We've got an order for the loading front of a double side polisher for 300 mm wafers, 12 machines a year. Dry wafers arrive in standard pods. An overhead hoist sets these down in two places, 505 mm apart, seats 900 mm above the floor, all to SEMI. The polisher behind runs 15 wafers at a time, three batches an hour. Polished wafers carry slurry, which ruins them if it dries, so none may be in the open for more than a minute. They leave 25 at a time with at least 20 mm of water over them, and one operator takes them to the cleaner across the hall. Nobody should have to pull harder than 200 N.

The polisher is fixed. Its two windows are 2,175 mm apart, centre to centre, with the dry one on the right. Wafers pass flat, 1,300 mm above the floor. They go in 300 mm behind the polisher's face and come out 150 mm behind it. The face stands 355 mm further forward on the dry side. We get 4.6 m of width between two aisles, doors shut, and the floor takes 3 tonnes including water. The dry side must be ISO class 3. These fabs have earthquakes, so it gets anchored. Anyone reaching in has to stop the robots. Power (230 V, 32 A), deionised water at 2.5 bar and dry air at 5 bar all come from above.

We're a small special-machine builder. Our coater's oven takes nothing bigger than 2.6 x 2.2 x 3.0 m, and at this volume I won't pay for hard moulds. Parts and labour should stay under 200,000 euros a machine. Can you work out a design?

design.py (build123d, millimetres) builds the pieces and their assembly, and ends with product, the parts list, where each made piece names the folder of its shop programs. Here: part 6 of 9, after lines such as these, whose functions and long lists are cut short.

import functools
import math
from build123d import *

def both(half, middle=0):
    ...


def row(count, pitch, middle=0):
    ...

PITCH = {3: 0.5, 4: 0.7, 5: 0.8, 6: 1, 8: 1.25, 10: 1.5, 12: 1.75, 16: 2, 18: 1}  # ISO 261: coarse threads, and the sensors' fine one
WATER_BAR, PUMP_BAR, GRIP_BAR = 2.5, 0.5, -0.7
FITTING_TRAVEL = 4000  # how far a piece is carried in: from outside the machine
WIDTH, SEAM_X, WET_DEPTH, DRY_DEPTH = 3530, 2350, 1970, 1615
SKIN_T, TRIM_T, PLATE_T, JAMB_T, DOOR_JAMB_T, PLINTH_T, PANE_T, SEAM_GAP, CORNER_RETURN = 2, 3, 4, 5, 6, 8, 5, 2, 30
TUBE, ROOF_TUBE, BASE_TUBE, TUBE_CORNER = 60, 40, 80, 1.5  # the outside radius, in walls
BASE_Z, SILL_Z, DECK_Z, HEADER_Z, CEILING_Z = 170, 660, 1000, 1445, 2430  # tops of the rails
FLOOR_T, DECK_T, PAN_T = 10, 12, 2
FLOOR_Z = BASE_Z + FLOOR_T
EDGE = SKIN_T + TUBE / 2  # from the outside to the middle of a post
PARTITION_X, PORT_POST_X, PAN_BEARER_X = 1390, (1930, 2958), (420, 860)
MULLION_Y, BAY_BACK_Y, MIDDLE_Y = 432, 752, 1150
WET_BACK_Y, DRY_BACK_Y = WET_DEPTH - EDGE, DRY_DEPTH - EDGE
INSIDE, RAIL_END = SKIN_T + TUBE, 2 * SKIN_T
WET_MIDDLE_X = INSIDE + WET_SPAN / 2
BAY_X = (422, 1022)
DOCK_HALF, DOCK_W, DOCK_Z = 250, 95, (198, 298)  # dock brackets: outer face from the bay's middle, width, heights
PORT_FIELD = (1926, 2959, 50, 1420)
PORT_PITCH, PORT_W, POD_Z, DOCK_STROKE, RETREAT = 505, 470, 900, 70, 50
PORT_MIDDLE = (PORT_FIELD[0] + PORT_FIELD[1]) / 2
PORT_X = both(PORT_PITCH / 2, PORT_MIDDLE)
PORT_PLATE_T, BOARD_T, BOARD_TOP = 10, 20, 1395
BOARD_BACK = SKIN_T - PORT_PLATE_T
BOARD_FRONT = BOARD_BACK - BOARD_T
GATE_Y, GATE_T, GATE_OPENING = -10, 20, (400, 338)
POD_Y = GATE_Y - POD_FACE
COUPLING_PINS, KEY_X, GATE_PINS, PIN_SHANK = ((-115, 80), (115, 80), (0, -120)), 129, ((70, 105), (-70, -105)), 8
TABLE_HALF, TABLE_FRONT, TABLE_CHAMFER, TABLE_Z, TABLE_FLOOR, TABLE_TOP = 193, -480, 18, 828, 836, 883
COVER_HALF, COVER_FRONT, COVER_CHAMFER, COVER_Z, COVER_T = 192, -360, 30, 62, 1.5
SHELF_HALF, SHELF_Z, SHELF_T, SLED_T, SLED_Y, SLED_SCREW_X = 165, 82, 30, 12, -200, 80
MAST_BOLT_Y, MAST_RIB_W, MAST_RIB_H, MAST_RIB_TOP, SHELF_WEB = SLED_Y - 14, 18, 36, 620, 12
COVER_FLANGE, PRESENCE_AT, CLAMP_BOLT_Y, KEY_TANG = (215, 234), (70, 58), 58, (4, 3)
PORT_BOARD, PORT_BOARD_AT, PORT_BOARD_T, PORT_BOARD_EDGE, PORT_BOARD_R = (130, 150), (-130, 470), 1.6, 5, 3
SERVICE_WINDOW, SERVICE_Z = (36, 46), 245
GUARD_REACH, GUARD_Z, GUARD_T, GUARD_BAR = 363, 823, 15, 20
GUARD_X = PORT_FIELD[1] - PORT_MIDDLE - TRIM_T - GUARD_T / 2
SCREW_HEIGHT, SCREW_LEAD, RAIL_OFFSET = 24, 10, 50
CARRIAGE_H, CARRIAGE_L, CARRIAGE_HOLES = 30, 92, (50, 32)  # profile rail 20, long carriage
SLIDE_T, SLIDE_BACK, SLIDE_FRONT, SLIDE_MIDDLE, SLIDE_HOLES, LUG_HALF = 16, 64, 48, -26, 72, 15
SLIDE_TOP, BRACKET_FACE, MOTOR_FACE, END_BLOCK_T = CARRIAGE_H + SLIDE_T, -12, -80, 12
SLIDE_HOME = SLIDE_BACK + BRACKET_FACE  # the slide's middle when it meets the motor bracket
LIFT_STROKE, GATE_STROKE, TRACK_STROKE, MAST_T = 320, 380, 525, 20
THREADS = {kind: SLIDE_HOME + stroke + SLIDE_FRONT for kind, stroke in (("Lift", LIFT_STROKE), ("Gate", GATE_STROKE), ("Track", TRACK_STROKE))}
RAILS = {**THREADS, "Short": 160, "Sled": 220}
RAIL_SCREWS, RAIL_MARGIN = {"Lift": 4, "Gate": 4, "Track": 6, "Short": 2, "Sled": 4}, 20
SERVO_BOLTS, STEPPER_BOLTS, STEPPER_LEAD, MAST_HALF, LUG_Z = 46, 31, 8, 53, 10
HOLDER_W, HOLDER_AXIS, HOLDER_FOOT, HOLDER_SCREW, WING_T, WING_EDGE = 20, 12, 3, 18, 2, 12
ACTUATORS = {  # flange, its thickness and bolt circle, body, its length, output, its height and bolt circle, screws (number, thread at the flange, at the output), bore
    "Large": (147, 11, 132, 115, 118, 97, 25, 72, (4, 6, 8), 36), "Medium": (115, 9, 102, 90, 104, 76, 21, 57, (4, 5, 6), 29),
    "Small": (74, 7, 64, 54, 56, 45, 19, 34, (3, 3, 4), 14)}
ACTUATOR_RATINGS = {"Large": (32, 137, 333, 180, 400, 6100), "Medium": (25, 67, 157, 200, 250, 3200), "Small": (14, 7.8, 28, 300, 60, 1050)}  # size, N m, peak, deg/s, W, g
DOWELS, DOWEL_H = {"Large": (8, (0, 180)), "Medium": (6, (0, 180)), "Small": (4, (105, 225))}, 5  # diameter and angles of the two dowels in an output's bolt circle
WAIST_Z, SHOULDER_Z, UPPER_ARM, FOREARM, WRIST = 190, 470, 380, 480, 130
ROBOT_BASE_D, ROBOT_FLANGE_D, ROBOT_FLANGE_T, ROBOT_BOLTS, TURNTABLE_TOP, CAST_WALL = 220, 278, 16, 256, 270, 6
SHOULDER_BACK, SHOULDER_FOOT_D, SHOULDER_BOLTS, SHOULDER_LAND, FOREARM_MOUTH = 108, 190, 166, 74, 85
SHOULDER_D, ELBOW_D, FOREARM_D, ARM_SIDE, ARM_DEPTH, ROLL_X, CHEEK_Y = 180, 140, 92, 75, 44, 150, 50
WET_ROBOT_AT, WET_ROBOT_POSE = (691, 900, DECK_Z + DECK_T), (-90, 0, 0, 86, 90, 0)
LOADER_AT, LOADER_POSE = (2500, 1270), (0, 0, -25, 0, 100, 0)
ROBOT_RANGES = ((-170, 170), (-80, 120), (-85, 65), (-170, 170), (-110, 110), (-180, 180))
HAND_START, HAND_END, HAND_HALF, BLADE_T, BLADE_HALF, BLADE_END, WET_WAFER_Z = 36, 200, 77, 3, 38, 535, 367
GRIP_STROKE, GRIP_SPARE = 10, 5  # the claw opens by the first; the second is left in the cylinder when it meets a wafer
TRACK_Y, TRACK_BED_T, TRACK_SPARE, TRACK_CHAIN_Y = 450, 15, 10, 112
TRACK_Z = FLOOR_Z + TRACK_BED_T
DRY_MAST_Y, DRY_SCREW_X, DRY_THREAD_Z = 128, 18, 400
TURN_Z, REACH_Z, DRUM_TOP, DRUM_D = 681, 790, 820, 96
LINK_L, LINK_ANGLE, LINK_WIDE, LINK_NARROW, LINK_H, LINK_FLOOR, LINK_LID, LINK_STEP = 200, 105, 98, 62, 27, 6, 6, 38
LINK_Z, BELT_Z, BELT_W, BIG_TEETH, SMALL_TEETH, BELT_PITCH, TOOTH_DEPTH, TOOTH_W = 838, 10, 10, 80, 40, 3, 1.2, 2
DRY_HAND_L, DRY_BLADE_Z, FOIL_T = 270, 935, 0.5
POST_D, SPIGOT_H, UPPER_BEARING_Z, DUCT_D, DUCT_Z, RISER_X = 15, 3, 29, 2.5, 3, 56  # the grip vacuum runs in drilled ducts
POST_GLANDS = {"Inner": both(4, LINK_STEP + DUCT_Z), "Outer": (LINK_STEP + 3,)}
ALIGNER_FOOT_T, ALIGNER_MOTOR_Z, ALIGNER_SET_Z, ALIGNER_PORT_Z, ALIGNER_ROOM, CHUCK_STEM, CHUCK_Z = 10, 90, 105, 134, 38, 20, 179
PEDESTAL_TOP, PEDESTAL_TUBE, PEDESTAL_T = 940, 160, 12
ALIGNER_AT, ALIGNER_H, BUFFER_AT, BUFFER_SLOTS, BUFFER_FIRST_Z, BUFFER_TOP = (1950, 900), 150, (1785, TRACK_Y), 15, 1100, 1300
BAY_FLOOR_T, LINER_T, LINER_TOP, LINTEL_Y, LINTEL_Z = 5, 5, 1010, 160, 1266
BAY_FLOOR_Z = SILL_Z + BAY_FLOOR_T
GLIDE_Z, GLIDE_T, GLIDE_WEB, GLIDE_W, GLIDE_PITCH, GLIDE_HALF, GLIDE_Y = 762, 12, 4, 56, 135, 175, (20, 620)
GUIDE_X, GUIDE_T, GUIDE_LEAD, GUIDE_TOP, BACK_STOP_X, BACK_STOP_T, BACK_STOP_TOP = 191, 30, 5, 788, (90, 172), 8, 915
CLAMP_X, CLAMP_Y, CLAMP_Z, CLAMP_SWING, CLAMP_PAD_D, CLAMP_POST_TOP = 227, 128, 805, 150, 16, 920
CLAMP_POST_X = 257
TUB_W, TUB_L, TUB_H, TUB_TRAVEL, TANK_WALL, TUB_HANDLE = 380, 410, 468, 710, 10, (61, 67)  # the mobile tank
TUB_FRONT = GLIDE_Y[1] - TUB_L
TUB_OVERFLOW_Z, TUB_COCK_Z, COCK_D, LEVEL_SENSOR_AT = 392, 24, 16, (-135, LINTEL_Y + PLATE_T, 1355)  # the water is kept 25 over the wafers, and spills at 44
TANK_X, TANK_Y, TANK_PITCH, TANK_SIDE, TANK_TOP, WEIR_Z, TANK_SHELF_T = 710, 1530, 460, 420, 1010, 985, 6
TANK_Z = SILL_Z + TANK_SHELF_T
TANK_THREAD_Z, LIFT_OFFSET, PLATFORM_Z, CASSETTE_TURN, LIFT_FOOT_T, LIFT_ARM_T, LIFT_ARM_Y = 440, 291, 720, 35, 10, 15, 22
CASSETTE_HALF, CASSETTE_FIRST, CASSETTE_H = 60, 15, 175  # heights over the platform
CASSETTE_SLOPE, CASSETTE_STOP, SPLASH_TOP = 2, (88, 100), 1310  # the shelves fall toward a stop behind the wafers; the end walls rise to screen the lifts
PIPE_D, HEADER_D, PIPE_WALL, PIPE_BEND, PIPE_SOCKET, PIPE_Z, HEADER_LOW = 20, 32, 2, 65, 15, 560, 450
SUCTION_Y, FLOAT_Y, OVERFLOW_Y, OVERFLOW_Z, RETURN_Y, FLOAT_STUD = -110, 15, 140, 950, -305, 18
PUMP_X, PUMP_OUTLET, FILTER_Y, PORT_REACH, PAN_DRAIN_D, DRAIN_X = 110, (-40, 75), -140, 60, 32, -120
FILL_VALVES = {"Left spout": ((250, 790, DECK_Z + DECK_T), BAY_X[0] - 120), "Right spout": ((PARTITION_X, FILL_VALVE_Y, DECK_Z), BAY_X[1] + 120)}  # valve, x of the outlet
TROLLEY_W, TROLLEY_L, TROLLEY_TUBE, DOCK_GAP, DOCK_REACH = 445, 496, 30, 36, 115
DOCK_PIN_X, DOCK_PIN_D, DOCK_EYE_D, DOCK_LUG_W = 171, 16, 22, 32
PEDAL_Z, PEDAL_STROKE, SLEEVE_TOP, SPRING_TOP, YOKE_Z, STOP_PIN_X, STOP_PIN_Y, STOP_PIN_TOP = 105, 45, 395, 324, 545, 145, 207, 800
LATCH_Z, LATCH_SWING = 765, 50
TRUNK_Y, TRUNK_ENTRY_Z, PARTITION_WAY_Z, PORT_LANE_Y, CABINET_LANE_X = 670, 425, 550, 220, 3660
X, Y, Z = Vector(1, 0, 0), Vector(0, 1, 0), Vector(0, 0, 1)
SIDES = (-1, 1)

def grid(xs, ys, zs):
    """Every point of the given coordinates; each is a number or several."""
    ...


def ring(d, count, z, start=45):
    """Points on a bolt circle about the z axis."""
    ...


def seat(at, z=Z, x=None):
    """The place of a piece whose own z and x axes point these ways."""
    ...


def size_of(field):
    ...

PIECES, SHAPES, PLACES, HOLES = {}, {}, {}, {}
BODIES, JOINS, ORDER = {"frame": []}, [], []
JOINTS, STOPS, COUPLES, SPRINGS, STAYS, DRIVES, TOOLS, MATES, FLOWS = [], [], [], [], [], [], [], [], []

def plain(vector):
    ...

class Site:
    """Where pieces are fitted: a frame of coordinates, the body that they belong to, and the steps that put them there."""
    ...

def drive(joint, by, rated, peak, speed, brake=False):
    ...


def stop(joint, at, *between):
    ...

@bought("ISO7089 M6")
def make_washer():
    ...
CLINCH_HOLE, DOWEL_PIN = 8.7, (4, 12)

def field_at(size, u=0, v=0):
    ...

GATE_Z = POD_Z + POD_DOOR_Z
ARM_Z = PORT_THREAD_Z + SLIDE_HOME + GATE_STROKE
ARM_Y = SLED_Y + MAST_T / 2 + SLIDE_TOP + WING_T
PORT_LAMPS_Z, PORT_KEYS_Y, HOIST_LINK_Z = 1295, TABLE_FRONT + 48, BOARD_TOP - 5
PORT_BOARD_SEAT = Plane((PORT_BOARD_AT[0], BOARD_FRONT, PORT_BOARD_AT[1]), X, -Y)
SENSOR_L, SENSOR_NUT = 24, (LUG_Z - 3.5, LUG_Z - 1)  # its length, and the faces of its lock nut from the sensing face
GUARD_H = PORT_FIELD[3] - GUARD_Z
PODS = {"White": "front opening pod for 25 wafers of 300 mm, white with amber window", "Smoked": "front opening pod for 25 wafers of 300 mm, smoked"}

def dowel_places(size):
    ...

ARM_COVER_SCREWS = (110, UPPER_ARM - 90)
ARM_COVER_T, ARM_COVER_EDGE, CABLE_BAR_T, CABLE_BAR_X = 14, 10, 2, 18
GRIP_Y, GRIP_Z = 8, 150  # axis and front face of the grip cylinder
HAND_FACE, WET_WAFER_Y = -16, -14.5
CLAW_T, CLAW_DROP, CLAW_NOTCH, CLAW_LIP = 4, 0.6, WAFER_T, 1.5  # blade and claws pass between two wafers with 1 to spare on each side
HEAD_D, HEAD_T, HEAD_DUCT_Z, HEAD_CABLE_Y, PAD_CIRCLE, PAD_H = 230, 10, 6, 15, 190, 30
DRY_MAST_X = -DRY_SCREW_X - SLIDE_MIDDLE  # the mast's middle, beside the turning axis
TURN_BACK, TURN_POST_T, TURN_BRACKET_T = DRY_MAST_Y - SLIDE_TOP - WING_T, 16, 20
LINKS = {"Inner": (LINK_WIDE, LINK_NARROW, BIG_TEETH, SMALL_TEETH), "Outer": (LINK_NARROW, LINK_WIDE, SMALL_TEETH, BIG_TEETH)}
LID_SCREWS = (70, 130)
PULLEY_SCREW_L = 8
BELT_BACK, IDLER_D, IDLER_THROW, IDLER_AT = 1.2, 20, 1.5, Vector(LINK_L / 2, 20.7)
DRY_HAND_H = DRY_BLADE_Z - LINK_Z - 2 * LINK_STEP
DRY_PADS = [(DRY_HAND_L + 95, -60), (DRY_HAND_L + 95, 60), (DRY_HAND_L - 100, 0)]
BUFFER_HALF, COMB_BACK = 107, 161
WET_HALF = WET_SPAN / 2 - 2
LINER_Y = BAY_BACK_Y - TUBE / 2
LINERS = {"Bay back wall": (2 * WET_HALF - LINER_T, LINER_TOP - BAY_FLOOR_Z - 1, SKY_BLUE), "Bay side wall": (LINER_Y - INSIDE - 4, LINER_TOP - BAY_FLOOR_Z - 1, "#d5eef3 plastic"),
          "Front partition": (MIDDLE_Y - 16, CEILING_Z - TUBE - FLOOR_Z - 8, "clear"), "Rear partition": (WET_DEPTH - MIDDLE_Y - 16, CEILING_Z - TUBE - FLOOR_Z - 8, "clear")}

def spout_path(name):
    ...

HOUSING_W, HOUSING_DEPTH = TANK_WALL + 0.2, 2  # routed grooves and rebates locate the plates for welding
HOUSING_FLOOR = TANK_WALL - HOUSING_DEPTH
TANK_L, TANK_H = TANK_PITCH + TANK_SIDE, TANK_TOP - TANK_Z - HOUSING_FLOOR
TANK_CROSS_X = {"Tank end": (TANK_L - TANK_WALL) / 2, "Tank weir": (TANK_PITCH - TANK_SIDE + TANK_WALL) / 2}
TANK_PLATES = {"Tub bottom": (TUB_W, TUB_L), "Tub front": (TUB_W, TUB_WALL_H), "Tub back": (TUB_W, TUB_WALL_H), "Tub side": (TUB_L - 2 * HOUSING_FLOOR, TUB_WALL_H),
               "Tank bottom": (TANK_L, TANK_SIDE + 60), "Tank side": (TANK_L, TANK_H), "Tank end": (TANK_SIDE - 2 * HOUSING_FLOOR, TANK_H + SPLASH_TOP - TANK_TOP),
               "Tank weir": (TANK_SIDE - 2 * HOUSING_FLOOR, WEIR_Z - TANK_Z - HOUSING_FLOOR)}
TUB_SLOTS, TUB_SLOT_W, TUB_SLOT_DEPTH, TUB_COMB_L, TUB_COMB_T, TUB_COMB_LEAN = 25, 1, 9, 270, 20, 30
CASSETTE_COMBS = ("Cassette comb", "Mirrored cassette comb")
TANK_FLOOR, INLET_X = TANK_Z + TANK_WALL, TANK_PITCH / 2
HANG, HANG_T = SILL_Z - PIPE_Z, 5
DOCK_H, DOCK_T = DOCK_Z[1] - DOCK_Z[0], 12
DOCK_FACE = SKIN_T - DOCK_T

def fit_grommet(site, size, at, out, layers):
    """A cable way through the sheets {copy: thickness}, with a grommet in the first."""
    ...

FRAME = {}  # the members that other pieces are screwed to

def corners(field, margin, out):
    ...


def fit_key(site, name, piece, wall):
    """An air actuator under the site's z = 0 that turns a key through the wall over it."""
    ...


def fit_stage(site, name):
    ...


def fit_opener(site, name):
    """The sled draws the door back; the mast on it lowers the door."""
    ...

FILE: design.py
def fit_port(site, name, plate, pod):
    port = site.aside(name)
    board = port.put("Port backboard")
    port.put("Port seal", seat((0, BOARD_FRONT, GATE_Z), -Y), -Y, glue=board)
    port.put("Port lamps", seat((0, BOARD_FRONT, PORT_LAMPS_Z), -Y), -Y, glue=board)
    control = port.at(PORT_BOARD_SEAT.location)
    control.screw(3, corners(field_at(PORT_BOARD), PORT_BOARD_EDGE, PORT_BOARD_T), -Z, {control.put("Port board"): PORT_BOARD_T}, board, 7)
    bench = port.aside(f"{name} opener")
    shelf, top, slide = fit_opener(bench, name)
    port.bring(bench, -Y)
    port.bolt(10, grid(both(90), BOARD_BACK, SHELF_Z - SHELF_T / 2), -Y, {board: BOARD_T}, shelf, 21, 11)
    bench = port.aside(f"{name} table")
    table, pins = fit_stage(bench, f"{name} stage")
    face = seat((0, GATE_Y, GATE_Z), -Y)
    stage = bench.on(f"{name} stage")  # the pod is the gauge by which table and door are lined up
    parts = [stage.copy(f"{pod} pod {part}", (0, POD_Y, POD_Z)) for part in ("base", "shell", "top", "window") if f"{pod} pod {part}" in PIECES]
    stage.step(parts + [(bench.on(top.body) if pod == "Smoked" else stage).copy(f"{pod} pod door", face)], Z)
    JOINS.extend([parts[0], pin, "rests"] for pin in pins)
    port.bring(bench, -Y)
    port.bolt(8, grid(both(150), BOARD_BACK, TABLE_TOP - 14), -Y, {board: BOARD_T}, table, 14, 9)

    lift = port.on(top.body)
    bench = lift.at(face).aside(f"{name} gate")
    gate = bench.put("Port door")
    for x, y in GATE_PINS:
        bench.put("Gate pin", (x, y, 0), press=gate)
    for side, x in zip(("left", "right"), both(KEY_X)):
        fit_key(bench.at((x, 0, -GATE_T)), f"{name} {side} key", "Latch key", gate)
    sensor = bench.put("Mapping sensor", (0, GATE_OPENING[1] / 2, -GATE_T), -Z)
    bench.bolt(3, grid(both(25), GATE_OPENING[1] / 2 - 18, -GATE_T - 20), Z, {sensor: 20}, gate)
    port.bring(bench, Y)
    top = Site(top.place, top.body, port.steps)
    wing = top.put("Chain wing", way=Y)
    arm = lift.put("Door arm", (0, ARM_Y, ARM_Z), Y)
    bolt_to_slide(top, slide, {arm: 12, wing: WING_T})
    lift.bolt(6, grid(0, GATE_Y + GATE_T + 22, (GATE_Z - 145, GATE_Z - 80)), -Y, {arm: 22}, gate, 13)
    site.bring(port, -Y)
    site.bolt(8, grid(both(PORT_W / 2 - 11), BOARD_FRONT, (120, 1320)), Y, {board: BOARD_T}, plate, 9, 9)
    hanger = site.put("Port hanger", (0, BOARD_BACK, BOARD_TOP), -Y)
    site.bolt(6, [(0, BOARD_BACK - 32, BOARD_TOP + 11)], Y, {hanger: 32}, plate, 10, 7)
    MATES.append([gate, "port door", lift.point((0, GATE_Y, GATE_Z)), (0, -1, 0)])


def fit_port_cover(site, board):
    cover = site.put("Port cover", (0, 0, COVER_Z), -Y)
    site.screw(4, grid(both(COVER_FLANGE[1] - 7), BOARD_FRONT - COVER_T, (190, 740)), Y, {cover: COVER_T}, board, 9)
    site.put("Service socket", seat((0, COVER_FRONT, SERVICE_Z), -Y), -Y, snap=cover)


def fit_ports(site):
    bench = site.at((PORT_MIDDLE, 0, 0)).aside("port plate")
    plate = bench.put("Port plate")
    half = size_of(PORT_FIELD)[0] / 2
    for side in SIDES:
        guard = bench.at((side * GUARD_X, BOARD_BACK, GUARD_Z))
        frame = guard.put("Guard frame", way=-Y)
        guard.bolt(6, grid(0, PORT_PLATE_T, (60, GUARD_H - 60)), -Y, {plate: PORT_PLATE_T}, frame, 13, 6.2)
        pane = guard.put("Guard pane", (side * (GUARD_T + TRIM_T) / 2, 0, 0), side * X)
        guard.screw(4, grid(side * (GUARD_T / 2 + TRIM_T), -GUARD_REACH / 2, (11, GUARD_H - 11)), -side * X, {pane: TRIM_T}, frame, 7)
    eye = bench.at((0, BOARD_BACK, HOIST_LINK_Z))
    eye.bolt(4, grid(0, PORT_PLATE_T, both(16)), -Y, {plate: PORT_PLATE_T}, eye.put("Hoist link", way=-Y))
    site.bring(bench, -Y)
    for side, x in zip(SIDES, PORT_POST_X):
        site.screw(5, grid(PORT_MIDDLE + side * (half - 12), BOARD_BACK, (390, 640)), Y, {plate: PORT_PLATE_T}, FRAME[x, EDGE], 10)
        site.screw(5, grid(PORT_MIDDLE + side * (half - 12), BOARD_BACK, 140), Y, {plate: PORT_PLATE_T}, FRAME["base", side > 0], 10)
        site.screw(5, grid(x - side * 22, BOARD_BACK, 1408), Y, {plate: PORT_PLATE_T}, FRAME[x, EDGE], 10)
    for x, side, pod in zip(PORT_X, ("left", "right"), PODS):
        fit_port(site.at((x, 0, 0)), f"{side} port", plate, pod)


def fit_bearing(outer, inner_body, kind, at, way, housing, shaft):
    rings = outer.unit(f"{kind} bearing outer ring", f"{kind} bearing inner ring", inner_body, at, way)
    JOINS.extend([[rings[0], housing, "press"], [rings[1], shaft, "press"]])


def fit_guide(site, body, kind, bed, start, y, x, far):
    """A rail that starts at a place along x, with its carriage at x, which is run to its far end for the screws under it; gives the carriage and its four screw places."""
    rail, carriage = site.unit(f"{kind} guide rail", "Carriage", body, (start, y, 0), shift=(x - start, 0, 0))
    length, count = RAILS[kind], RAIL_SCREWS[kind]
    holes = row(count, (length - 2 * RAIL_MARGIN) / (count - 1), start + length / 2)
    for covered in (False, True):
        site.bolt(5, [(u, y, 17.5) for u in holes if (abs(u - x) < CARRIAGE_L / 2 + 5) == covered], -Z, {rail: 17.5}, bed, 7, 8.5)
    site.steps[-1]["aside"] = {carriage: site.way(X * far)}
    return carriage, lambda z: grid(both(CARRIAGE_HOLES[0] / 2, x), both(CARRIAGE_HOLES[1] / 2, y), z)


def fit_screw_axis(site, name, kind, bed, travel, speed, rails=(-RAIL_OFFSET,), motor_turn=0, **more):
    """Servo, ball screw and guide on a bed, with the slide that far from the motor's end; gives the slide's site and copy."""
    thread, x = THREADS[kind], SLIDE_HOME + travel
    span = (-travel, thread - SLIDE_FRONT - x)
    moving = site.joint(name, "slide", (x, rails[0], CARRIAGE_H), X, span, **more)
    rotor = site.joint(name + " screw", "hinge", (0, 0, SCREW_HEIGHT), X)
    bracket, _ = site.unit("Support housing", "Support inner ring", rotor.body, (0, 0, SCREW_HEIGHT))
    site.bolt(5, grid(-51, both(15), 6), -Z, {bracket: 6}, bed)
    guides = [fit_guide(site, name, kind, bed, 0, y, x, max(span, key=abs)) for y in rails]
    slide = moving.put("Track slide" if kind == "Track" else "Lift slide", (x, 0, 0))
    for carriage, points in guides:
        moving.bolt(5, points(SLIDE_TOP), -Z, {slide: SLIDE_T}, carriage, 6, 5.5)
    screw, nut = rotor.unit(f"{kind} ball screw", "Ball nut", name, (0, 0, SCREW_HEIGHT), X, (x + LUG_HALF, 0, 0))
    moving.bolt(4, grid(x + LUG_HALF + 10, both(16), SCREW_HEIGHT), -X, {nut: 10}, slide, 6)  # nut and motor have two screws of four
    end = site.put("End block", (thread, 0, 0), X)
    site.bolt(5, grid(thread + END_BLOCK_T / 2, both(19), 40), -Z, {end: 40}, bed)
    flange = seat((MOTOR_FACE, 0, SCREW_HEIGHT), X)
    coupling = rotor.put("Coupling", flange * Pos(0, 0, 11), -X, clamp=screw)
    motor = site.unit("Servo case", "Servo shaft", rotor.body, flange * Rot(0, 0, motor_turn), -X)
    site.at(flange).bolt(4, ring(SERVO_BOLTS, 2, -5), Z, {motor[0]: 5}, bracket)
    JOINS.append([coupling, motor[1], "clamp"])
    COUPLES.append({"follows": rotor.body, "drive": name, "ratio": -360 / SCREW_LEAD, "between": [screw, nut], "unit": True})
    drive(name, motor, 180, 560, speed, True)
    stop(name, span[0], slide, bracket)
    stop(name, span[1], slide, end)
    return moving.at((x, SLIDE_MIDDLE, SLIDE_TOP)), slide


def bolt_to_slide(top, slide, layers, then=()):
    top.bolt(6, grid(both(SLIDE_HOLES / 2), 0, sum(layers.values())), -Z, layers, slide, 13, then=then)


def fit_holder(site, kind, bed):
    """The fixed end of a cable loop, whose bend points to +x."""
    site.screw(5, [(-HOLDER_SCREW, 0, HOLDER_FOOT)], -Z, {site.put(f"{kind} conduit holder"): HOLDER_FOOT}, bed, 8, [Z * 20, Y * 500])


def fit_mast_holder(site, stroke, mast):
    """The loop hangs from the middle of the stroke on the mast's edge."""
    fit_holder(site.at(seat((SLIDE_HOME + stroke / 2, SLIDE_MIDDLE + MAST_HALF, -MAST_T / 2), Y, -X)), "Mast", mast)


def fit_home_sensor(site, bed, y, nut_x):
    """It sees the lug behind a lead screw's nut; the driver counts the steps from there."""
    site.hole(bed, "tapped", 6, (nut_x + 10, y, 0), -Z, SHELF_WEB)
    site.put("Proximity sensor", (nut_x + 10, y, SENSOR_NUT[1]))


def fit_stepper(site, name, bed, face, carrier, nut_x):
    """A lead screw motor along x, its face at that place, with its nut on the carrier's near side."""
    rotor = site.joint(name + " screw", "hinge", (face, 0, SCREW_HEIGHT), X)
    bench = site.aside(name + " drive")
    axis = bench.at(seat((face, 0, SCREW_HEIGHT), X))
    parts = [axis.copy("Stepper case"), axis.on(rotor.body).copy("Stepper spindle"), axis.on(name).copy("Stepper nut", (0, 0, nut_x - face))]
    axis.step(parts, -Z)
    bracket = bench.put("Stepper bracket", (face, 0, 0), X)
    axis.bolt(3, ring(STEPPER_BOLTS * math.sqrt(2), 2, 8), -Z, {bracket: 8}, parts[0], 4)  # motor and nut have two screws of four
    site.bring(bench, [-X * 100, Z * 200])
    site.bolt(4, grid(face + 18, both(17), 5), -Z, {bracket: 5}, bed, 7)
    site.on(name).bolt(3, grid(nut_x - 3.5, both(8), SCREW_HEIGHT), X, {parts[2]: 3.5}, carrier, 7)
    COUPLES.append({"follows": rotor.body, "drive": name, "ratio": -360 / STEPPER_LEAD, "between": parts[1:], "unit": True})
    drive(name, parts[:2], 90, 120, 80)


def fit_actuator(site, name, size, housing, other_body, way=Z, upside_down=False):
    """An actuator on its seat at the site's z = 0; gives its output."""
    _, thick, circle, *_, (count, screw, _), _ = ACTUATORS[size]
    pair = site.unit(f"{size} actuator case", f"{size} actuator output", other_body, way=way)
    site.bolt(screw, ring(circle, count, thick), -Z, {pair[0]: thick}, housing)
    drive(name, pair[::-1] if upside_down else pair, *ACTUATOR_RATINGS[size][1:4], True)
    return pair[1]


def bolt_to_output(site, size, output, copy, thickness, sunk=0, then=()):
    *_, height, circle, (count, _, screw), _ = ACTUATORS[size]
    piece, _, number = output.rpartition("-")
    PLACES[piece][int(number) - 1] = site.place  # the output stands turned with what it carries
    for at in dowel_places(size):  # the dowels centre the link and carry its torque
        site.hole(copy, "reamed", DOWELS[size][0], at, Z, thickness)
    site.bolt(screw, ring(circle, count, height + thickness), -Z, {copy: thickness}, output, screw + 4, sunk, then=then)


def fit_robot(site, name, pose, sealed=False):
    """Six joints, each turned from the upright pose by its angle; gives the tool flange's site and copy."""
    def axis(parent, k, at, way):
        span = [limit - pose[k] * (k > 0) for limit in ROBOT_RANGES[k]]
        return parent.joint(f"{name} axis {k + 1}", "hinge", at, way, span).at(Pos(Vector(at)) * Rot(*(way * pose[k])))

    def seal(face, piece, casting):
        if sealed:
            face.put(piece, press=casting)

    small = ACTUATORS["Small"][6]
    base = site.put("Robot base")
    seal(site.at((0, 0, WAIST_Z)), "Waist seal", base)
    waist = axis(site, 0, (0, 0, WAIST_Z), Z)
    output = fit_actuator(site.at((0, 0, WAIST_Z)), waist.body, "Large", base, waist.body)
    table = waist.put("Robot turntable")
    bolt_to_output(waist, "Large", output, table, 10)
    hub = Vector(0, 0, SHOULDER_Z - WAIST_Z)
    shoulder = waist.put("Robot shoulder", hub)
    for start, way in ((0, Y), (90, X)):
        waist.bolt(8, ring(SHOULDER_BOLTS, 2, TURNTABLE_TOP - WAIST_Z + 12, start), -Z, {shoulder: 12}, table, 13, then=[way * 300])

    upper = axis(waist, 1, hub, Y)
    side = seat((0, ACTUATORS["Large"][6] - ARM_SIDE, 0), -Y, -X)
    output = fit_actuator(waist.at(hub).at(side), upper.body, "Large", shoulder, upper.body)
    seal(waist.at(hub).at(side), "Shoulder seal", shoulder)
    arm = upper.put("Upper arm", (0, -ARM_SIDE, 0), -Y)
    bolt_to_output(upper.at(side), "Large", output, arm, 8)

    bend = axis(upper, 2, (0, 0, UPPER_ARM), Y).aside(f"{name} forearm")
    elbow = bend.put("Robot elbow")
    side = seat((0, ACTUATORS["Medium"][6] - ARM_SIDE, 0), -Y, -Z)
    elbow_output = fit_actuator(bend.at(side), bend.body, "Medium", elbow, upper.body, upside_down=True)
    roll = axis(bend, 3, (ROLL_X, 0, 0), X)
    output = fit_actuator(bend.at(seat((ROLL_X, 0, 0), X)), roll.body, "Small", elbow, roll.body)
    seal(bend.at(side), "Elbow seal", elbow)
    seal(bend.at(seat((ROLL_X, 0, 0), X)), "Forearm seal", elbow)
    forearm = roll.put("Forearm", way=X)
    bolt_to_output(roll.at(seat((0, 0, 0), X)), "Small", output, forearm, 8)

    pitch = axis(roll, 4, (FOREARM - ROLL_X, 0, 0), Y).aside(f"{name} wrist")
    wrist = pitch.put("Robot wrist")
    pivot = seat((0, small - CHEEK_Y, 0), -Y, -Z)
    wrist_output = fit_actuator(pitch.at(pivot), pitch.body, "Small", wrist, roll.body, upside_down=True)
    twist = axis(pitch, 5, (WRIST - small, 0, 0), X).at(seat((0, 0, 0), X))
    output = fit_actuator(pitch.at(seat((WRIST - small, 0, 0), X)), twist.body, "Small", wrist, twist.body)
    flange = twist.put("Tool flange", (0, 0, small))
    bolt_to_output(twist, "Small", output, flange, 6)
    roll.bring(pitch, Y)
    bolt_to_output(roll.at((FOREARM - ROLL_X, 0, 0)).at(pivot), "Small", wrist_output, forearm, 12, 4)
    upper.bring(bend, Y)
    bolt_to_output(upper.at((0, 0, UPPER_ARM)).at(side), "Medium", elbow_output, arm, 8)
    bar, cover = (upper.put(piece, (0, -ARM_SIDE - ARM_DEPTH, 0), -Y) for piece in ("Cable bar", "Arm cover"))
    upper.bolt(4, grid(0, -ARM_SIDE - ARM_DEPTH - ARM_COVER_T, ARM_COVER_SCREWS), Y, {cover: ARM_COVER_T - CABLE_BAR_T, bar: CABLE_BAR_T}, arm)
    return Site(twist.place * Pos(0, 0, small), twist.body, site.steps), flange


def bolt_robot_down(site, plate):
    base = f"Robot base-{len(PLACES['Robot base'])}"
    for side in SIDES:
        site.bolt(10, [at for at in ring(ROBOT_BOLTS, 4, ROBOT_FLANGE_T) if at.X * side > 0], -Z, {base: ROBOT_FLANGE_T}, plate, 14, then=[X * side * 260, Y * FITTING_TRAVEL])


def fit_wet_robot(site, deck):
    bench = site.at(WET_ROBOT_AT).aside("wet robot")
    tool, flange = fit_robot(bench, "wet", WET_ROBOT_POSE, sealed=True)
    tool = tool.at(Rot(0, 0, 180))
    hand = tool.put("Wet hand")
    tool.screw(5, grid(both(27.5), 0, HAND_START + 10), -Z, {hand: 10}, flange, 10)
    tool.put("Hand grommet", (0, GRIP_Y, HAND_START + 10), press=hand)
    blade = tool.put("Wet blade", (0, HAND_FACE, 0), -Y)
    tool.screw(4, grid(both(26), HAND_FACE - BLADE_T, (84, 186)), Y, {blade: BLADE_T}, hand, 9)
    grip = tool.joint("edge grip", "slide", (0, GRIP_Y, GRIP_Z), Z, (-GRIP_STROKE, 0))
    pair = tool.unit("Grip cylinder", "Grip rod", grip.body, (0, GRIP_Y, GRIP_Z), Y)
    tool.bolt(3, grid(both(9.5), GRIP_Y + 14, GRIP_Z - 38), -Y, {pair[0]: 28}, hand, 7, 10)
    claw = grip.put("Push claw")
    grip.bolt(3, [(0, GRIP_Y, GRIP_Z + 25)], -Z, {claw: 10}, pair[1])
    wafer = tool.put("Wafer", seat((0, WET_WAFER_Y, WET_WAFER_Z), Y, Z))
    tip = tool.put("Tip claw")
    tool.bolt(3, grid(both(26), HAND_FACE + CLAW_T, BLADE_END - 8), -Y, {tip: CLAW_T}, blade, BLADE_T, 2, "Button")
    drive(grip.body, pair, 51, 68, 100)  # at line pressure; the regulator under its valve leaves 12 N on the wafer
    stop(grip.body, -GRIP_STROKE, *pair[::-1])
    stop(grip.body, 0, claw, wafer)
    TOOLS.append({"on": blade, "at": tool.point((0, WET_WAFER_Y, WET_WAFER_Z)), "payload_kg": 0.2})
    site.bring(bench, [Z * 30, -X * 100, Y * FITTING_TRAVEL])
    bolt_robot_down(site.at(WET_ROBOT_AT), deck)


def from_the_front(site):
    """The way in between the two port posts."""
    return [Z * 20, X * (PORT_MIDDLE - 150 - site.place.position.X), -Y * FITTING_TRAVEL]


def fit_loader(site):
    top, plate = site.at((*LOADER_AT, PEDESTAL_TOP)), FRAME["Loader seat"]
    bench = top.aside("loader")
    tool, flange = fit_robot(bench, "loader", LOADER_POSE)
    tool = tool.at((0, 0, HAND_START))
    gripper = tool.aside("loader head")
    head = gripper.put("Loader head")
    gripper.screw_in("Vacuum fitting", (0, 0, 0), Z, head, 5)
    for turn in (30, 150, 270):
        gripper.put("Suction pad", Rot(0, 0, turn) * Pos(PAD_CIRCLE / 2, 0, HEAD_T), glue=head)  # the epoxy also seals the duct
    tool.bring(gripper, Z)
    tool.screw(5, grid(both(27.5), 0, HEAD_T), -Z, {head: HEAD_T}, flange, 12)
    FLOWS.append({"of": "vacuum", "bar": GRIP_BAR, "in": tool.point((0, -PAD_CIRCLE / 2, HEAD_T + PAD_H - 3)), "out": tool.point((0, 0, -15)), "bore": 2})
    for x in both(172):
        camera = tool.put("Loader camera", (x, 0, HEAD_T))
        tool.bolt(3, grid(x, both(10), 0), Z, {head: HEAD_T}, camera)
    TOOLS.append({"on": head, "at": tool.point((0, 0, 40)), "payload_kg": 0.2})
    top.bring(bench, from_the_front(top))
    bolt_robot_down(top, plate)


def fit_aligner(site):
    top, plate = site.at((*ALIGNER_AT, PEDESTAL_TOP)), FRAME["Aligner seat"]
    bench = top.aside("aligner")
    housing = bench.put("Aligner housing")
    spin = bench.joint("aligner", "hinge", (0, 0, ALIGNER_H), Z)
    motor = bench.unit("Servo case", "Servo shaft", spin.body, Pos(0, 0, ALIGNER_MOTOR_Z) * Rot(0, 0, -90), -Z)
    bench.bolt(4, ring(SERVO_BOLTS, 2, ALIGNER_MOTOR_Z - 5), Z, {motor[0]: 5}, housing)
    spindle = spin.aside("aligner chuck")
    chuck = spindle.put("Aligner chuck")
    for z in both(8, ALIGNER_PORT_Z):
        spindle.o_ring(18, (0, 0, z))
    bench.bring(spindle, Z)
    spin.set_screw(4, 5, (0, -CHUCK_STEM / 2, ALIGNER_SET_Z), Y, chuck, 7, 1)
    bench.screw_in("Vacuum fitting", (0, -45, ALIGNER_PORT_Z), Y, housing, 6)
    FLOWS.append({"of": "vacuum", "bar": GRIP_BAR, "in": bench.point((0, 0, CHUCK_Z - 3)), "out": bench.point((0, -60, ALIGNER_PORT_Z)), "bore": 2})
    arm = bench.put("Sensor arm", (0, 45, ALIGNER_H - 57), Y)
    bench.bolt(4, grid(both(8), 55, ALIGNER_H - 20), -Y, {arm: 10}, housing, 10)
    sensor = bench.put("Edge sensor", (0, 195, ALIGNER_H - 41))
    bench.bolt(4, grid(0, (150, 182), ALIGNER_H - 57), Z, {arm: 16}, sensor, 9, 5)
    drive(spin.body, motor, 0.32, 1, 720, True)
    TOOLS.append({"on": chuck, "at": bench.point((0, 0, CHUCK_Z)), "payload_kg": 0.13})
    foot = bench.put("Aligner foot", way=-Z)
    bench.bolt(5, ring(108, 2, 0), Z, {foot: ALIGNER_FOOT_T}, housing, 12, 5.5)
    top.bring(bench, [Z * 20, *from_the_front(top)])
    top.bolt(6, grid(both(58), 0, ALIGNER_FOOT_T), -Z, {foot: ALIGNER_FOOT_T}, plate)


def fit_buffer(site):
    top = site.at((*BUFFER_AT, PEDESTAL_TOP))
    for side in SIDES:
        comb = top.put("Buffer comb", Rot(0, 0, 90 - 90 * side), from_the_front(top))
        top.bolt(6, grid(both(70), side * COMB_BACK, -PEDESTAL_T), Z, {FRAME["Buffer seat"]: PEDESTAL_T}, comb, 18, then=[Y * side * 100, X * 300, -Y * FITTING_TRAVEL])
    MATES.append([comb, "wafer slots 300", (*BUFFER_AT, BUFFER_FIRST_Z), (0, 0, 1)])


def fit_link(site, name, body, child, driver):
    """A link's post, hub, belt and lid; the belt runs on a pulley that stands still on the body before."""
    end = site.at((LINK_L, 0, 0))
    post = end.put(f"{name} link post", press=body)
    bench = child.aside(f"{name.lower()} hub")
    hub = bench.put(f"{name} hub pulley")
    fit_bearing(bench, site.body, "Arm", (0, 0, BELT_Z), -Z, hub, post)
    fit_bearing(bench, site.body, "Arm", (0, 0, UPPER_BEARING_Z), Z, hub, post)
    site.bring(bench, Z)
    for z in POST_GLANDS[name]:
        end.o_ring(13, (0, 0, z))
    if name == "Inner":
        for x in (0, RISER_X):
            site.o_ring(5, (x, 0, LINK_H - 0.4))
    loop, pivot = site if name == "Inner" else end.at(Rot(0, 0, 180)), IDLER_AT + (-IDLER_THROW, 0, LINK_FLOOR)
    belt = loop.put("Arm belt", (0, 0, BELT_Z))
    loop.screw_in("Belt tensioner", pivot, -Z, body, LINK_FLOOR)
    COUPLES.append({"follows": child.body, "drive": site.body, "ratio": -LINKS[name][2] / LINKS[name][3], "between": [hub, driver], "belt": belt})
    lid = site.put(f"{name} link lid", (0, 0, LINK_H))
    site.screw(5, grid(LID_SCREWS, 0, LINK_H + LINK_LID), -Z, {lid: LINK_LID}, body, 14)
    return post, hub, lid


def fit_dry_robot(site):
    bench = site.at((PORT_X[1], TRACK_Y, 0)).aside("dry robot")
    track = bench.at(seat((SLIDE_HOME + TRACK_SPARE, 0, TRACK_Z), Z, -X))
    bed = track.put("Track bed")
    top, saddle = fit_screw_axis(track, "dry track", "Track", bed, TRACK_SPARE, 500, both(RAIL_OFFSET))
    fit_holder(track.at((SLIDE_HOME + TRACK_STROKE / 2, TRACK_CHAIN_Y, 0)), "Track", bed)
    saddle_top = top.at((0, -SLIDE_MIDDLE, 0))
    column = bench.on(top.body).aside("dry lift")
    upright = column.at(seat((-DRY_SCREW_X, DRY_MAST_Y, DRY_THREAD_Z), -Y, Z))
    mast = upright.put("Robot mast")
    top, slide = fit_screw_axis(upright, "dry lift", "Lift", mast, 0, 450)
    fit_mast_holder(upright, LIFT_STROKE, mast)
    bench.bring(column, Z)
    bench.on(column.body).bolt(8, grid(both(40, DRY_MAST_X), DRY_MAST_Y + MAST_T / 2, TRACK_Z + CARRIAGE_H), Z, {saddle: SLIDE_T}, mast, 19)

    lift = bench.on(top.body)
    top = Site(top.place, top.body, bench.steps)
    wing, post = top.put("Chain wing"), lift.put("Turn post", (0, 0, TURN_Z), -Y)
    bolt_to_slide(top, slide, {post: TURN_POST_T, wing: WING_T})
    saddle_top.screw(4, grid(both(39), RAIL_OFFSET + 17, WING_T), -Z, {saddle_top.put("Track wing"): WING_T}, saddle, 8)
    bracket = lift.put("Turn bracket", (0, 0, TURN_Z))
    lift.bolt(8, grid(both(26), TURN_BACK - TURN_POST_T / 2, TURN_Z), -Z, {bracket: TURN_BRACKET_T}, post)
    turn = lift.joint("dry turn", "hinge", (0, 0, TURN_Z), Z, (-250, 90)).at(Rot(0, 0, -90))
    output = fit_actuator(lift.at((0, 0, TURN_Z)), turn.body, "Small", bracket, turn.body)
    drum = turn.put("Turn drum", (0, 0, TURN_Z + ACTUATORS["Small"][6]))
    bolt_to_output(turn.at((0, 0, TURN_Z)), "Small", output, drum, 6)

    inner = turn.joint("dry reach", "hinge", (0, 0, LINK_Z), Z, (15 - LINK_ANGLE, 2)).at(Rot(0, 0, LINK_ANGLE))
    output = fit_actuator(turn.at((0, 0, REACH_Z)), inner.body, "Small", drum, inner.body)
    stem = inner.at((0, 0, REACH_Z + ACTUATORS["Small"][6])).aside("shoulder shaft")
    shaft = stem.put("Shoulder shaft")
    stem.screw_in("Vacuum fitting", (0, 0, 0), Z, shaft, 6)  # its hose hangs through both hollow shafts
    inner.bring(stem, Z)
    bolt_to_output(inner.at((0, 0, REACH_Z)), "Small", output, shaft, 6)
    pulley = turn.put("Shoulder pulley", (0, 0, DRUM_TOP))
    turn.bolt(4, ring(86, 3, DRUM_TOP + 8), -Z, {pulley: 8}, drum)

    inner = inner.at((0, 0, LINK_Z))
    outer = inner.joint("dry elbow", "hinge", (LINK_L, 0, BELT_Z), Z).at(Pos(LINK_L, 0, 0) * Rot(0, 0, -2 * LINK_ANGLE))
    post, hub, lid = fit_link(inner, "Inner", inner.put("Inner link"), outer, pulley)
    inner.screw(4, ring(18, 3, LINK_H + LINK_LID, 30), -Z, {lid: LINK_LID}, shaft, 7)
    pin, = ring(18, 1, LINK_H, 90)
    inner.hole(lid, "reamed", DOWEL_PIN[0], pin, Z, LINK_LID)
    inner.hole(shaft, "reamed", DOWEL_PIN[0], pin, -Z, DOWEL_PIN[1] - LINK_LID + 2)
    inner.put("Dowel pin", pin + Z * (LINK_LID - DOWEL_PIN[1]), press=[shaft, lid])
    inner.set_screw(3, 4, (-LINK_WIDE / 2, 0, LINK_H + DUCT_Z), X, lid, 5, 1)
    outer = outer.at((0, 0, LINK_STEP))
    wrist = outer.joint("dry wrist", "hinge", (LINK_L, 0, BELT_Z), Z).at(Pos(LINK_L, 0, 0) * Rot(0, 0, LINK_ANGLE))
    body = outer.put("Outer link")
    outer.bolt(3, ring(30, 3, LINK_FLOOR), -Z, {body: LINK_FLOOR}, hub)
    pulley = outer.on(inner.body).put("Elbow pulley", Pos(0, 0, BELT_Z) * Rot(0, 0, 2 * LINK_ANGLE), press=post)
    outer.on(inner.body).screw_in("Pulley screw", (0, 0, BELT_Z + BELT_W), -Z, post, PULLEY_SCREW_L + 2 * PITCH[6])
    _, hub, _ = fit_link(outer, "Outer", body, wrist, pulley)

    wrist = wrist.at((0, 0, LINK_STEP))
    hand = wrist.put("Dry hand")
    wrist.bolt(3, ring(30, 3, DRY_HAND_H), -Z, {hand: DRY_HAND_H}, hub, 8, 4)
    wrist.o_ring(5, (0, 0, DRY_HAND_H - 0.4))
    fork = wrist.at((0, 0, DRY_HAND_H)).aside("dry blade")
    blade = fork.put("Dry blade")
    fork.put("Blade foil", way=-Z, glue=blade)
    for x, y in DRY_PADS:
        fork.put("Blade pad", (x, y, BLADE_T - 1.5), glue=blade)
    wrist.bring(fork, Z)
    fork.screw(4, grid(35, both(17), BLADE_T), -Z, {blade: BLADE_T}, hand, 9)
    FLOWS.append({"of": "vacuum", "bar": GRIP_BAR, "in": fork.point((*DRY_PADS[0], BLADE_T - 0.5)), "out": stem.point((0, 0, -15)), "bore": 1})
    TOOLS.append({"on": blade, "at": wrist.point((DRY_HAND_L, 0, DRY_HAND_H + BLADE_T)), "payload_kg": 0.5})
    site.bring(bench, [Z * 20, -X * 120, -Y * FITTING_TRAVEL])
    for x, floor in ((PORT_X[0] - 20, "Middle floor"), (PORT_X[1] + 120, "Dry floor")):
        site.bolt(8, grid(x, both(82, TRACK_Y), TRACK_Z), -Z, {bed: TRACK_BED_T}, FRAME[floor], 10)


def fit_liner(site, name, at, way, screws):
    """A plastic sheet at a place; screws: {frame member: points on the sheet, about its middle}."""
    sheet = site.put(name, at, way)
    for into, points in screws.items():
        site.at(at).screw(4, [(u, v, LINER_T) for u, v, _ in points], -Z, {sheet: LINER_T}, FRAME[into])


def fit_receiving_tanks(site):
    bench = site.at((TANK_X, TANK_Y, 0)).aside("receiving tanks")
    shelf = bench.put("Tank shelf", (0, 0, SILL_Z))
    tank = bench.at((0, 0, TANK_Z + TANK_WALL)).aside("twin tank")
    bottom = tank.put("Tank bottom", (0, 0, -TANK_WALL))
    for x in both(TANK_PITCH / 2):
        tank.put("Diffuser", (x, 0, 0), weld=bottom)
    sides = [tank.put("Tank side", seat((0, side * TANK_SIDE / 2, TANK_H / 2 - HOUSING_DEPTH), -side * Y), weld=bottom) for side in SIDES]
    for name, x in TANK_CROSS_X.items():
        for side in SIDES:
            tank.put(name, seat((side * (x + TANK_WALL / 2), 0, TANK_PLATES[name][1] / 2 - HOUSING_DEPTH), -side * X, -side * Y), weld=[bottom, *sides])
    bench.bring(tank, Z)
    for y in both(TANK_SIDE / 2 + 16):
        washer = bench.put("Washer", (0, y, TANK_FLOOR))
        bench.bolt(6, [(0, y, TANK_FLOOR + 1.6)], -Z, {washer: 1.6, bottom: TANK_WALL}, shelf, 9)
    gutter = bench.at((0, FLOAT_Y, TANK_FLOOR))
    gutter.hole(bottom, "counterbore", 15, (0, 0, 0), -Z, 0.8)
    gutter.hole(bottom, "clear", 10.5, (0, 0, 0), -Z, TANK_WALL)
    gutter.o_ring(13, (0, 0, -0.4))
    gutter.put("Float switch")  # stops the pump before the gutter runs dry
    gutter.put("Float nut", (0, 0, -TANK_WALL), -Z)

    for side, name in zip(SIDES, ("left cassette lift", "right cassette lift")):
        lift = bench.at(Pos(side * TANK_PITCH / 2, 0, 0) * Rot(0, 0, 90 + 90 * side)).aside(name)
        upright = lift.at(seat((-LIFT_OFFSET, -SLIDE_MIDDLE, TANK_Z + TANK_THREAD_Z), X, -Z))
        mast = upright.put("Tank mast")
        top, slide = fit_screw_axis(upright, name, "Lift", mast, LIFT_STROKE, 100, motor_turn=-90 * side)  # its socket is out of the arm's way
        weldment = lift.on(name).aside(name + " arm")
        foot = Site(top.place, name, weldment.steps).put("Lift foot")
        arm = weldment.put("Lift arm", (0, LIFT_ARM_Y, 0), X, weld=foot)
        lift.bring(weldment, X)
        bolt_to_slide(top, slide, {foot: LIFT_FOOT_T})
        cassette = lift.on(name).at(Pos(0, 0, PLATFORM_Z) * Rot(0, 0, side * CASSETTE_TURN)).aside(name.replace(" lift", ""))
        platform = cassette.put("Cassette platform")
        for piece in CASSETTE_COMBS:
            comb = cassette.put(piece, (0, 0, HOUSING_FLOOR), weld=platform)
        lift.bring(cassette, Z)
        lift.on(name).screw(5, grid(both(40), LIFT_ARM_Y, PLATFORM_Z + TANK_WALL), -Z, {platform: TANK_WALL}, arm, 10)
        MATES.append([comb, "wafer slots 300", cassette.point((0, 0, TANK_WALL + CASSETTE_FIRST)), cassette.way(Z.rotate(Axis.Y, -CASSETTE_SLOPE))])
        TOOLS.append({"on": platform, "at": cassette.point((0, 0, TANK_WALL)), "payload_kg": 2})
        bench.bring(lift, Z)
        Site(lift.place, steps=bench.steps).bolt(8, grid(-LIFT_OFFSET - MAST_T / 2, both(28), SILL_Z), Z, {shelf: TANK_SHELF_T}, mast, 19)
    site.bring(bench, [Z * 15, Y * FITTING_TRAVEL])
    for y in (MIDDLE_Y, WET_BACK_Y):
        site.bolt(6, grid(both(520, TANK_X), y, TANK_Z), -Z, {shelf: TANK_SHELF_T}, FRAME["Shelf", y], 6, then=[Y * 100, Z * 800, Y * FITTING_TRAVEL])
    fit_water_loop(site.at((TANK_X, TANK_Y, 0)), shelf, bottom)


def fit_water_loop(site, shelf, bottom):
    """The pipes are hot-gas welded into the tank's bottom; pump, filter and valve are joined to them by their unions and hung under the shelf."""
    out = Y * FITTING_TRAVEL

    def hang(piece, at, screws, way, pipe_end, turn=0):
        unit = site.put(piece, Pos(at) * Rot(0, 0, turn), way, weld=pipe_end)
        site.at(at).screw(5, screws, Z, {unit: HANG_T}, shelf, 6, then=[-Z * 410, out])
        return unit

    bench = site.aside("feed header")
    header = bench.put("Feed header")
    fresh, filtered = [bench.put("Branch pipe", Pos(-INLET_X, 0, PIPE_Z) * Rot(0, 0, 90 + 90 * side), -side * Y, weld=header) for side in SIDES]
    site.bring(bench, [-Z * 100, out])
    JOINS.append([header, bottom, "weld"])
    suction = site.put("Suction pipe", way=[-Z * 260, out], weld=bottom)
    pump = hang("Water pump", (PUMP_X, SUCTION_Y, PIPE_Z), grid(150, both(53), HANG - HANG_T), [X * 30, -Z * 240, out], suction, 180)
    bowl = hang("Water filter", (-INLET_X, FILTER_Y, PIPE_Z), grid(both(65), 0, HANG - HANG_T), [-Y * 30, -X * 130, -Z * 70, out], filtered)  # within reach of the tank hatch
    hang("Inlet valve", (-INLET_X, -FILTER_Y, PIPE_Z), grid(both(65), 0, HANG - HANG_T), [Y * 30, -Z * 100, out], fresh)
    site.put("Return pipe", way=[-Y * 25, -Z * 320, out], weld=[pump, bowl])
    site.put("Overflow pipe", way=[Z * 900, out], weld=bottom)
    site.put("Drain cock", seat((DRAIN_X, 0, HEADER_LOW - HEADER_D / 2), -Z), [-Z * 30, out], weld=header)  # empties both tanks into the pan's drain
    inlets = [site.point((x, 0, TANK_FLOOR - 3)) for x in both(INLET_X)]
    FLOWS.append({"of": "water", "bar": WATER_BAR, "in": site.point((40 - INLET_X, -FILTER_Y, PIPE_Z)), "out": inlets[0], "bore": 8})
    FLOWS.append({"of": "water", "bar": PUMP_BAR, "in": site.point((0, SUCTION_Y, TANK_FLOOR - 3)), "out": inlets[1], "bore": 12})


def fit_drip_pan(site):
    bench = site.aside("drip pan")
    pan = bench.put("Drip pan", (WET_MIDDLE_X, WET_DEPTH / 2, BASE_Z), rests=FRAME["pan bearers"])
    bench.put("Pan drain", (TANK_X, TANK_Y + OVERFLOW_Y, BASE_Z), -Z, weld=pan)
    bench.put("Leak sensor", (TANK_X + 450, TANK_Y + OVERFLOW_Y, BASE_Z + PAN_T), glue=pan)
    site.bring(bench, [Z * 70, Y * FITTING_TRAVEL])

def fit_clamp(site, name, side, post, shut):
    site = site.at((side * CLAMP_X, CLAMP_Y, CLAMP_Z))
    swing = site.joint(name, "hinge", (0, 0, 0), side * Z, (0, CLAMP_SWING) if shut else (-CLAMP_SWING, 0)).aside(name)
    turn = Rot(0, 0, -90 - side * CLAMP_SWING * shut)
    pair = swing.on(site.body).unit("Clamp actuator case", "Clamp actuator shaft", name, shift=turn)
    swing.at(turn).set_screw(4, 5, (-10, 0, -8), X, swing.put("Clamp finger", turn, -Z), 7, 2)
    site.bring(swing, -Y)
    site.bolt(5, grid(0, LINTEL_Y + 6 - CLAMP_Y, (18, 66)), -Y, {post: 6}, pair[0])
    drive(name, pair, 3.7, 4.4, 270)


def fit_bays(site):
    bench = site.aside("bays")
    floor = bench.put("Bay floor", (0, 0, SILL_Z))
    bays, posts = dict(zip(("left bay", "right bay"), BAY_X)), {}
    for name, x in bays.items():
        bay = bench.at((x, 0, 0))
        FRAME[name, "deck"] = bay.put("Glide deck", (0, sum(GLIDE_Y) / 2, GLIDE_Z - GLIDE_T), weld=floor)
        FRAME[name, "stop"] = bay.put("Back stop", Pos(0, GLIDE_Y[1]) if x == BAY_X[1] else Pos(0, GLIDE_Y[1] + BACK_STOP_T) * Rot(0, 0, 180), weld=floor)
        for side in SIDES:
            posts[x + side * CLAMP_POST_X] = bay.put("Clamp post", Pos(0, LINTEL_Y + 3, 0) * Rot(0, 0, 90 - 90 * side), weld=floor)
    for (name, x), outward in zip(bays.items(), SIDES):
        bay, nose = bench.at((x, 0, 0)), bench.at((x + outward * (BACK_STOP_X[0] + 28), GLIDE_Y[1] + BACK_STOP_T, 838))
        nose.hole(FRAME[name, "stop"], "tapped", 18, (0, 0, 0), -Y, BACK_STOP_T)
        nose.put("Tank sensor", way=Y)
        glide = bay.put("Glide plate", (0, 0, GLIDE_Z - GLIDE_T))
        bay.screw(4, grid(both(GLIDE_PITCH / 2), (GLIDE_Y[0] + 50, GLIDE_Y[1] - 250), GLIDE_Z - GLIDE_T + GLIDE_WEB), -Z, {glide: GLIDE_WEB}, FRAME[name, "deck"])
        if x == BAY_X[0]:
            fit_mobile_tank(bench)  # guides and clamps are set against it
        for side, hand in zip(SIDES, ("left", "right")):
            guide = bay.put("Tank guide", (side * (GUIDE_X + GUIDE_T / 2), 0, BAY_FLOOR_Z), -Y)
            bay.bolt(6, grid(side * (GUIDE_X + GUIDE_T / 2), (110, 600), SILL_Z), Z, {floor: BAY_FLOOR_T}, guide, 16)
            fit_clamp(bay, f"{name} {hand} clamp", side, posts[x + side * CLAMP_POST_X], x == BAY_X[0])
    site.bring(bench, [Z * 10, -Y * FITTING_TRAVEL])
    for y in (EDGE, BAY_BACK_Y):
        site.screw(5, grid(both(WET_HALF - 30, WET_MIDDLE_X), y, BAY_FLOOR_Z), -Z, {floor: BAY_FLOOR_T}, FRAME["Sill", y])

    middle = (LINER_TOP + BAY_FLOOR_Z + 1) / 2
    rail = DECK_Z - TUBE / 2 - middle
    fit_liner(site, "Bay side wall", seat((PARTITION_X - TUBE / 2, (INSIDE + LINER_Y) / 2, middle), -X, -Y), [-X * 10, -Y * FITTING_TRAVEL], {("side", DECK_Z): grid(both(280), rail, 0)})
    fit_liner(site, "Bay back wall", seat((WET_MIDDLE_X - LINER_T / 2, LINER_Y, middle), -Y), [Z * 360, Y * FITTING_TRAVEL], {("Deck", BAY_BACK_Y): grid(both(500), rail, 0)})
    for (name, (at, _)), bed, side in zip(FILL_VALVES.items(), (FRAME["deck"], FRAME["side", DECK_Z]), SIDES):
        valve = site.put("Fill valve", at, [Z * 20, -side * X * 100, Y * FITTING_TRAVEL])
        site.at(at).screw(4, [(16, -40, 6), (-16, 40, 6)], -Z, {valve: 6}, bed, then=[Z * 6, -side * X * 200, Y * FITTING_TRAVEL])
        site.put(name, way=[-Y * 20, Z * 100, -side * X * 100, Y * FITTING_TRAVEL], crimp=valve)
        FLOWS.append({"of": "water", "bar": WATER_BAR, "in": site.at(at).point((0, 42, 52)), "out": plain(Vector(spout_path(name)[-1]) + Z * 3), "bore": 8})
    lintel = site.put("Lintel", (WET_MIDDLE_X, 0, 0), -Y)
    site.screw(4, grid(row(3, 600, WET_MIDDLE_X), EDGE, HEADER_Z - TUBE - PLATE_T), Z, {lintel: PLATE_T}, FRAME["Header", EDGE])
    for x in BAY_X:
        site.screw_in("Level sensor", X * x + LEVEL_SENSOR_AT, -Y, lintel, PLATE_T)


def fit_partition(site):
    x, z = PARTITION_X + TUBE / 2, (FLOOR_Z + CEILING_Z - TUBE) / 2
    for name, y0, y1, way in (("Front partition", EDGE, MIDDLE_Y, -Y), ("Rear partition", WET_BACK_Y, MIDDLE_Y, Y)):
        middle = y1 + way.Y * (2 + LINERS[name][0] / 2)
        fit_liner(site, name, seat((x, middle, z), X), Y,
                  {(PARTITION_X, y): grid(u - middle, both(800), 0) for y, u in ((y0, y0), (y1, y1 + 15 * way.Y))})
    fit_grommet(site, "Large", (x + LINER_T, TRUNK_Y, PARTITION_WAY_Z), X, {"Front partition-1": LINER_T})


def fit_mobile_tank(site):
    """It holds 25 wafers upright under water, and is pulled out of its bay onto the trolley."""
    site = site.at((BAY_X[0], TUB_FRONT + TUB_L / 2, GLIDE_Z))
    opened = {f"left bay {hand} clamp": CLAMP_SWING for hand in ("left", "right")}
    tub = site.joint("mobile tank", "slide", (0, 0, 0), -Y, (0, TUB_TRAVEL), lifts_off=True, comes_out=True, after={**opened, "tank stop": -PEDAL_STROKE}).aside("mobile tank")
    bottom = tub.put("Tub bottom")
    sides = [tub.put("Tub side", seat((side * TUB_W / 2, 0, TUB_H / 2), -side * X), weld=bottom) for side in SIDES]
    for side, wall in zip(SIDES, sides):
        tub.put("Tub comb", Pos(0, 0, TUB_W / 2) * Rot(0, 0, 90 - 90 * side) * Rot(0, TUB_COMB_LEAN - 90, 0), weld=[bottom, wall])
    ends = [tub.put(name, seat((0, side * TUB_L / 2, TUB_H / 2), -side * Y), weld=[bottom, *sides]) for side, name in zip(SIDES, ("Tub front", "Tub back"))]
    tub.put("Tub handle", (TUB_HANDLE[0], -TUB_L / 2, TUB_HANDLE[1]), -Y, weld=ends[0])
    tub.put("Drain cock", seat((0, TUB_L / 2, TUB_COCK_Z), Y), Y, weld=ends[1])
    tub.put("Tub rim", (0, 0, TUB_H - TANK_WALL), weld=sides + ends)
    site.bring(tub, -Y)
    stop("mobile tank", 0, ends[1], FRAME["left bay", "stop"])


def fit_docks(site):
    for x in BAY_X:
        for side in SIDES:
            dock = site.at(Pos(x + side * DOCK_HALF, 0, sum(DOCK_Z) / 2) * Rot(0, 90 - 90 * side, 0))
            bracket = dock.put("Dock bracket", way=-Y)
            dock.bolt(8, grid(DOCK_LUG_W + 13 - DOCK_W, DOCK_FACE, both(30)), Y, {bracket: DOCK_T}, FRAME["plinth"], 8)
            guide, spot = dock.put("Dock guide", way=-Y), ((TROLLEY_W - TROLLEY_TUBE) / 2 - DOCK_HALF, DOCK_FACE, 0)
            FRAME["dock", x] = dock.put("Dock buffer", spot, -Y)
            dock.hole(bracket, "tapped", 8, spot, Y, DOCK_T)
            dock.bolt(4, grid(0, -24, both(34)) + [(0, -72, 0)], -X, {bracket: DOCK_T}, guide)


def fit_latch(site, name, wall, closing=0):
    """A lever latch on a wall whose outside is the site's z = 0; its cam is bolted on behind the wall, and then turned shut by an angle."""
    site.joint(name, "hinge", (0, 0, 0), Z, (0, LATCH_SWING))
    pair = [site.copy("Latch housing"), site.on(name).copy("Latch lever")]
    JOINTS[-1]["holds_by"] = pair
    site.step(pair, Z)
    if closing:
        site.steps[-1]["turn"] = {"at": site.point((0, 0, 0)), "axis": site.way(Z), "angle": closing}
    site.screw(4, grid(both(23), 0, -SKIN_T), Z, {wall: SKIN_T}, pair[0])
    for end in (0, LATCH_SWING):
        stop(name, end, *pair)
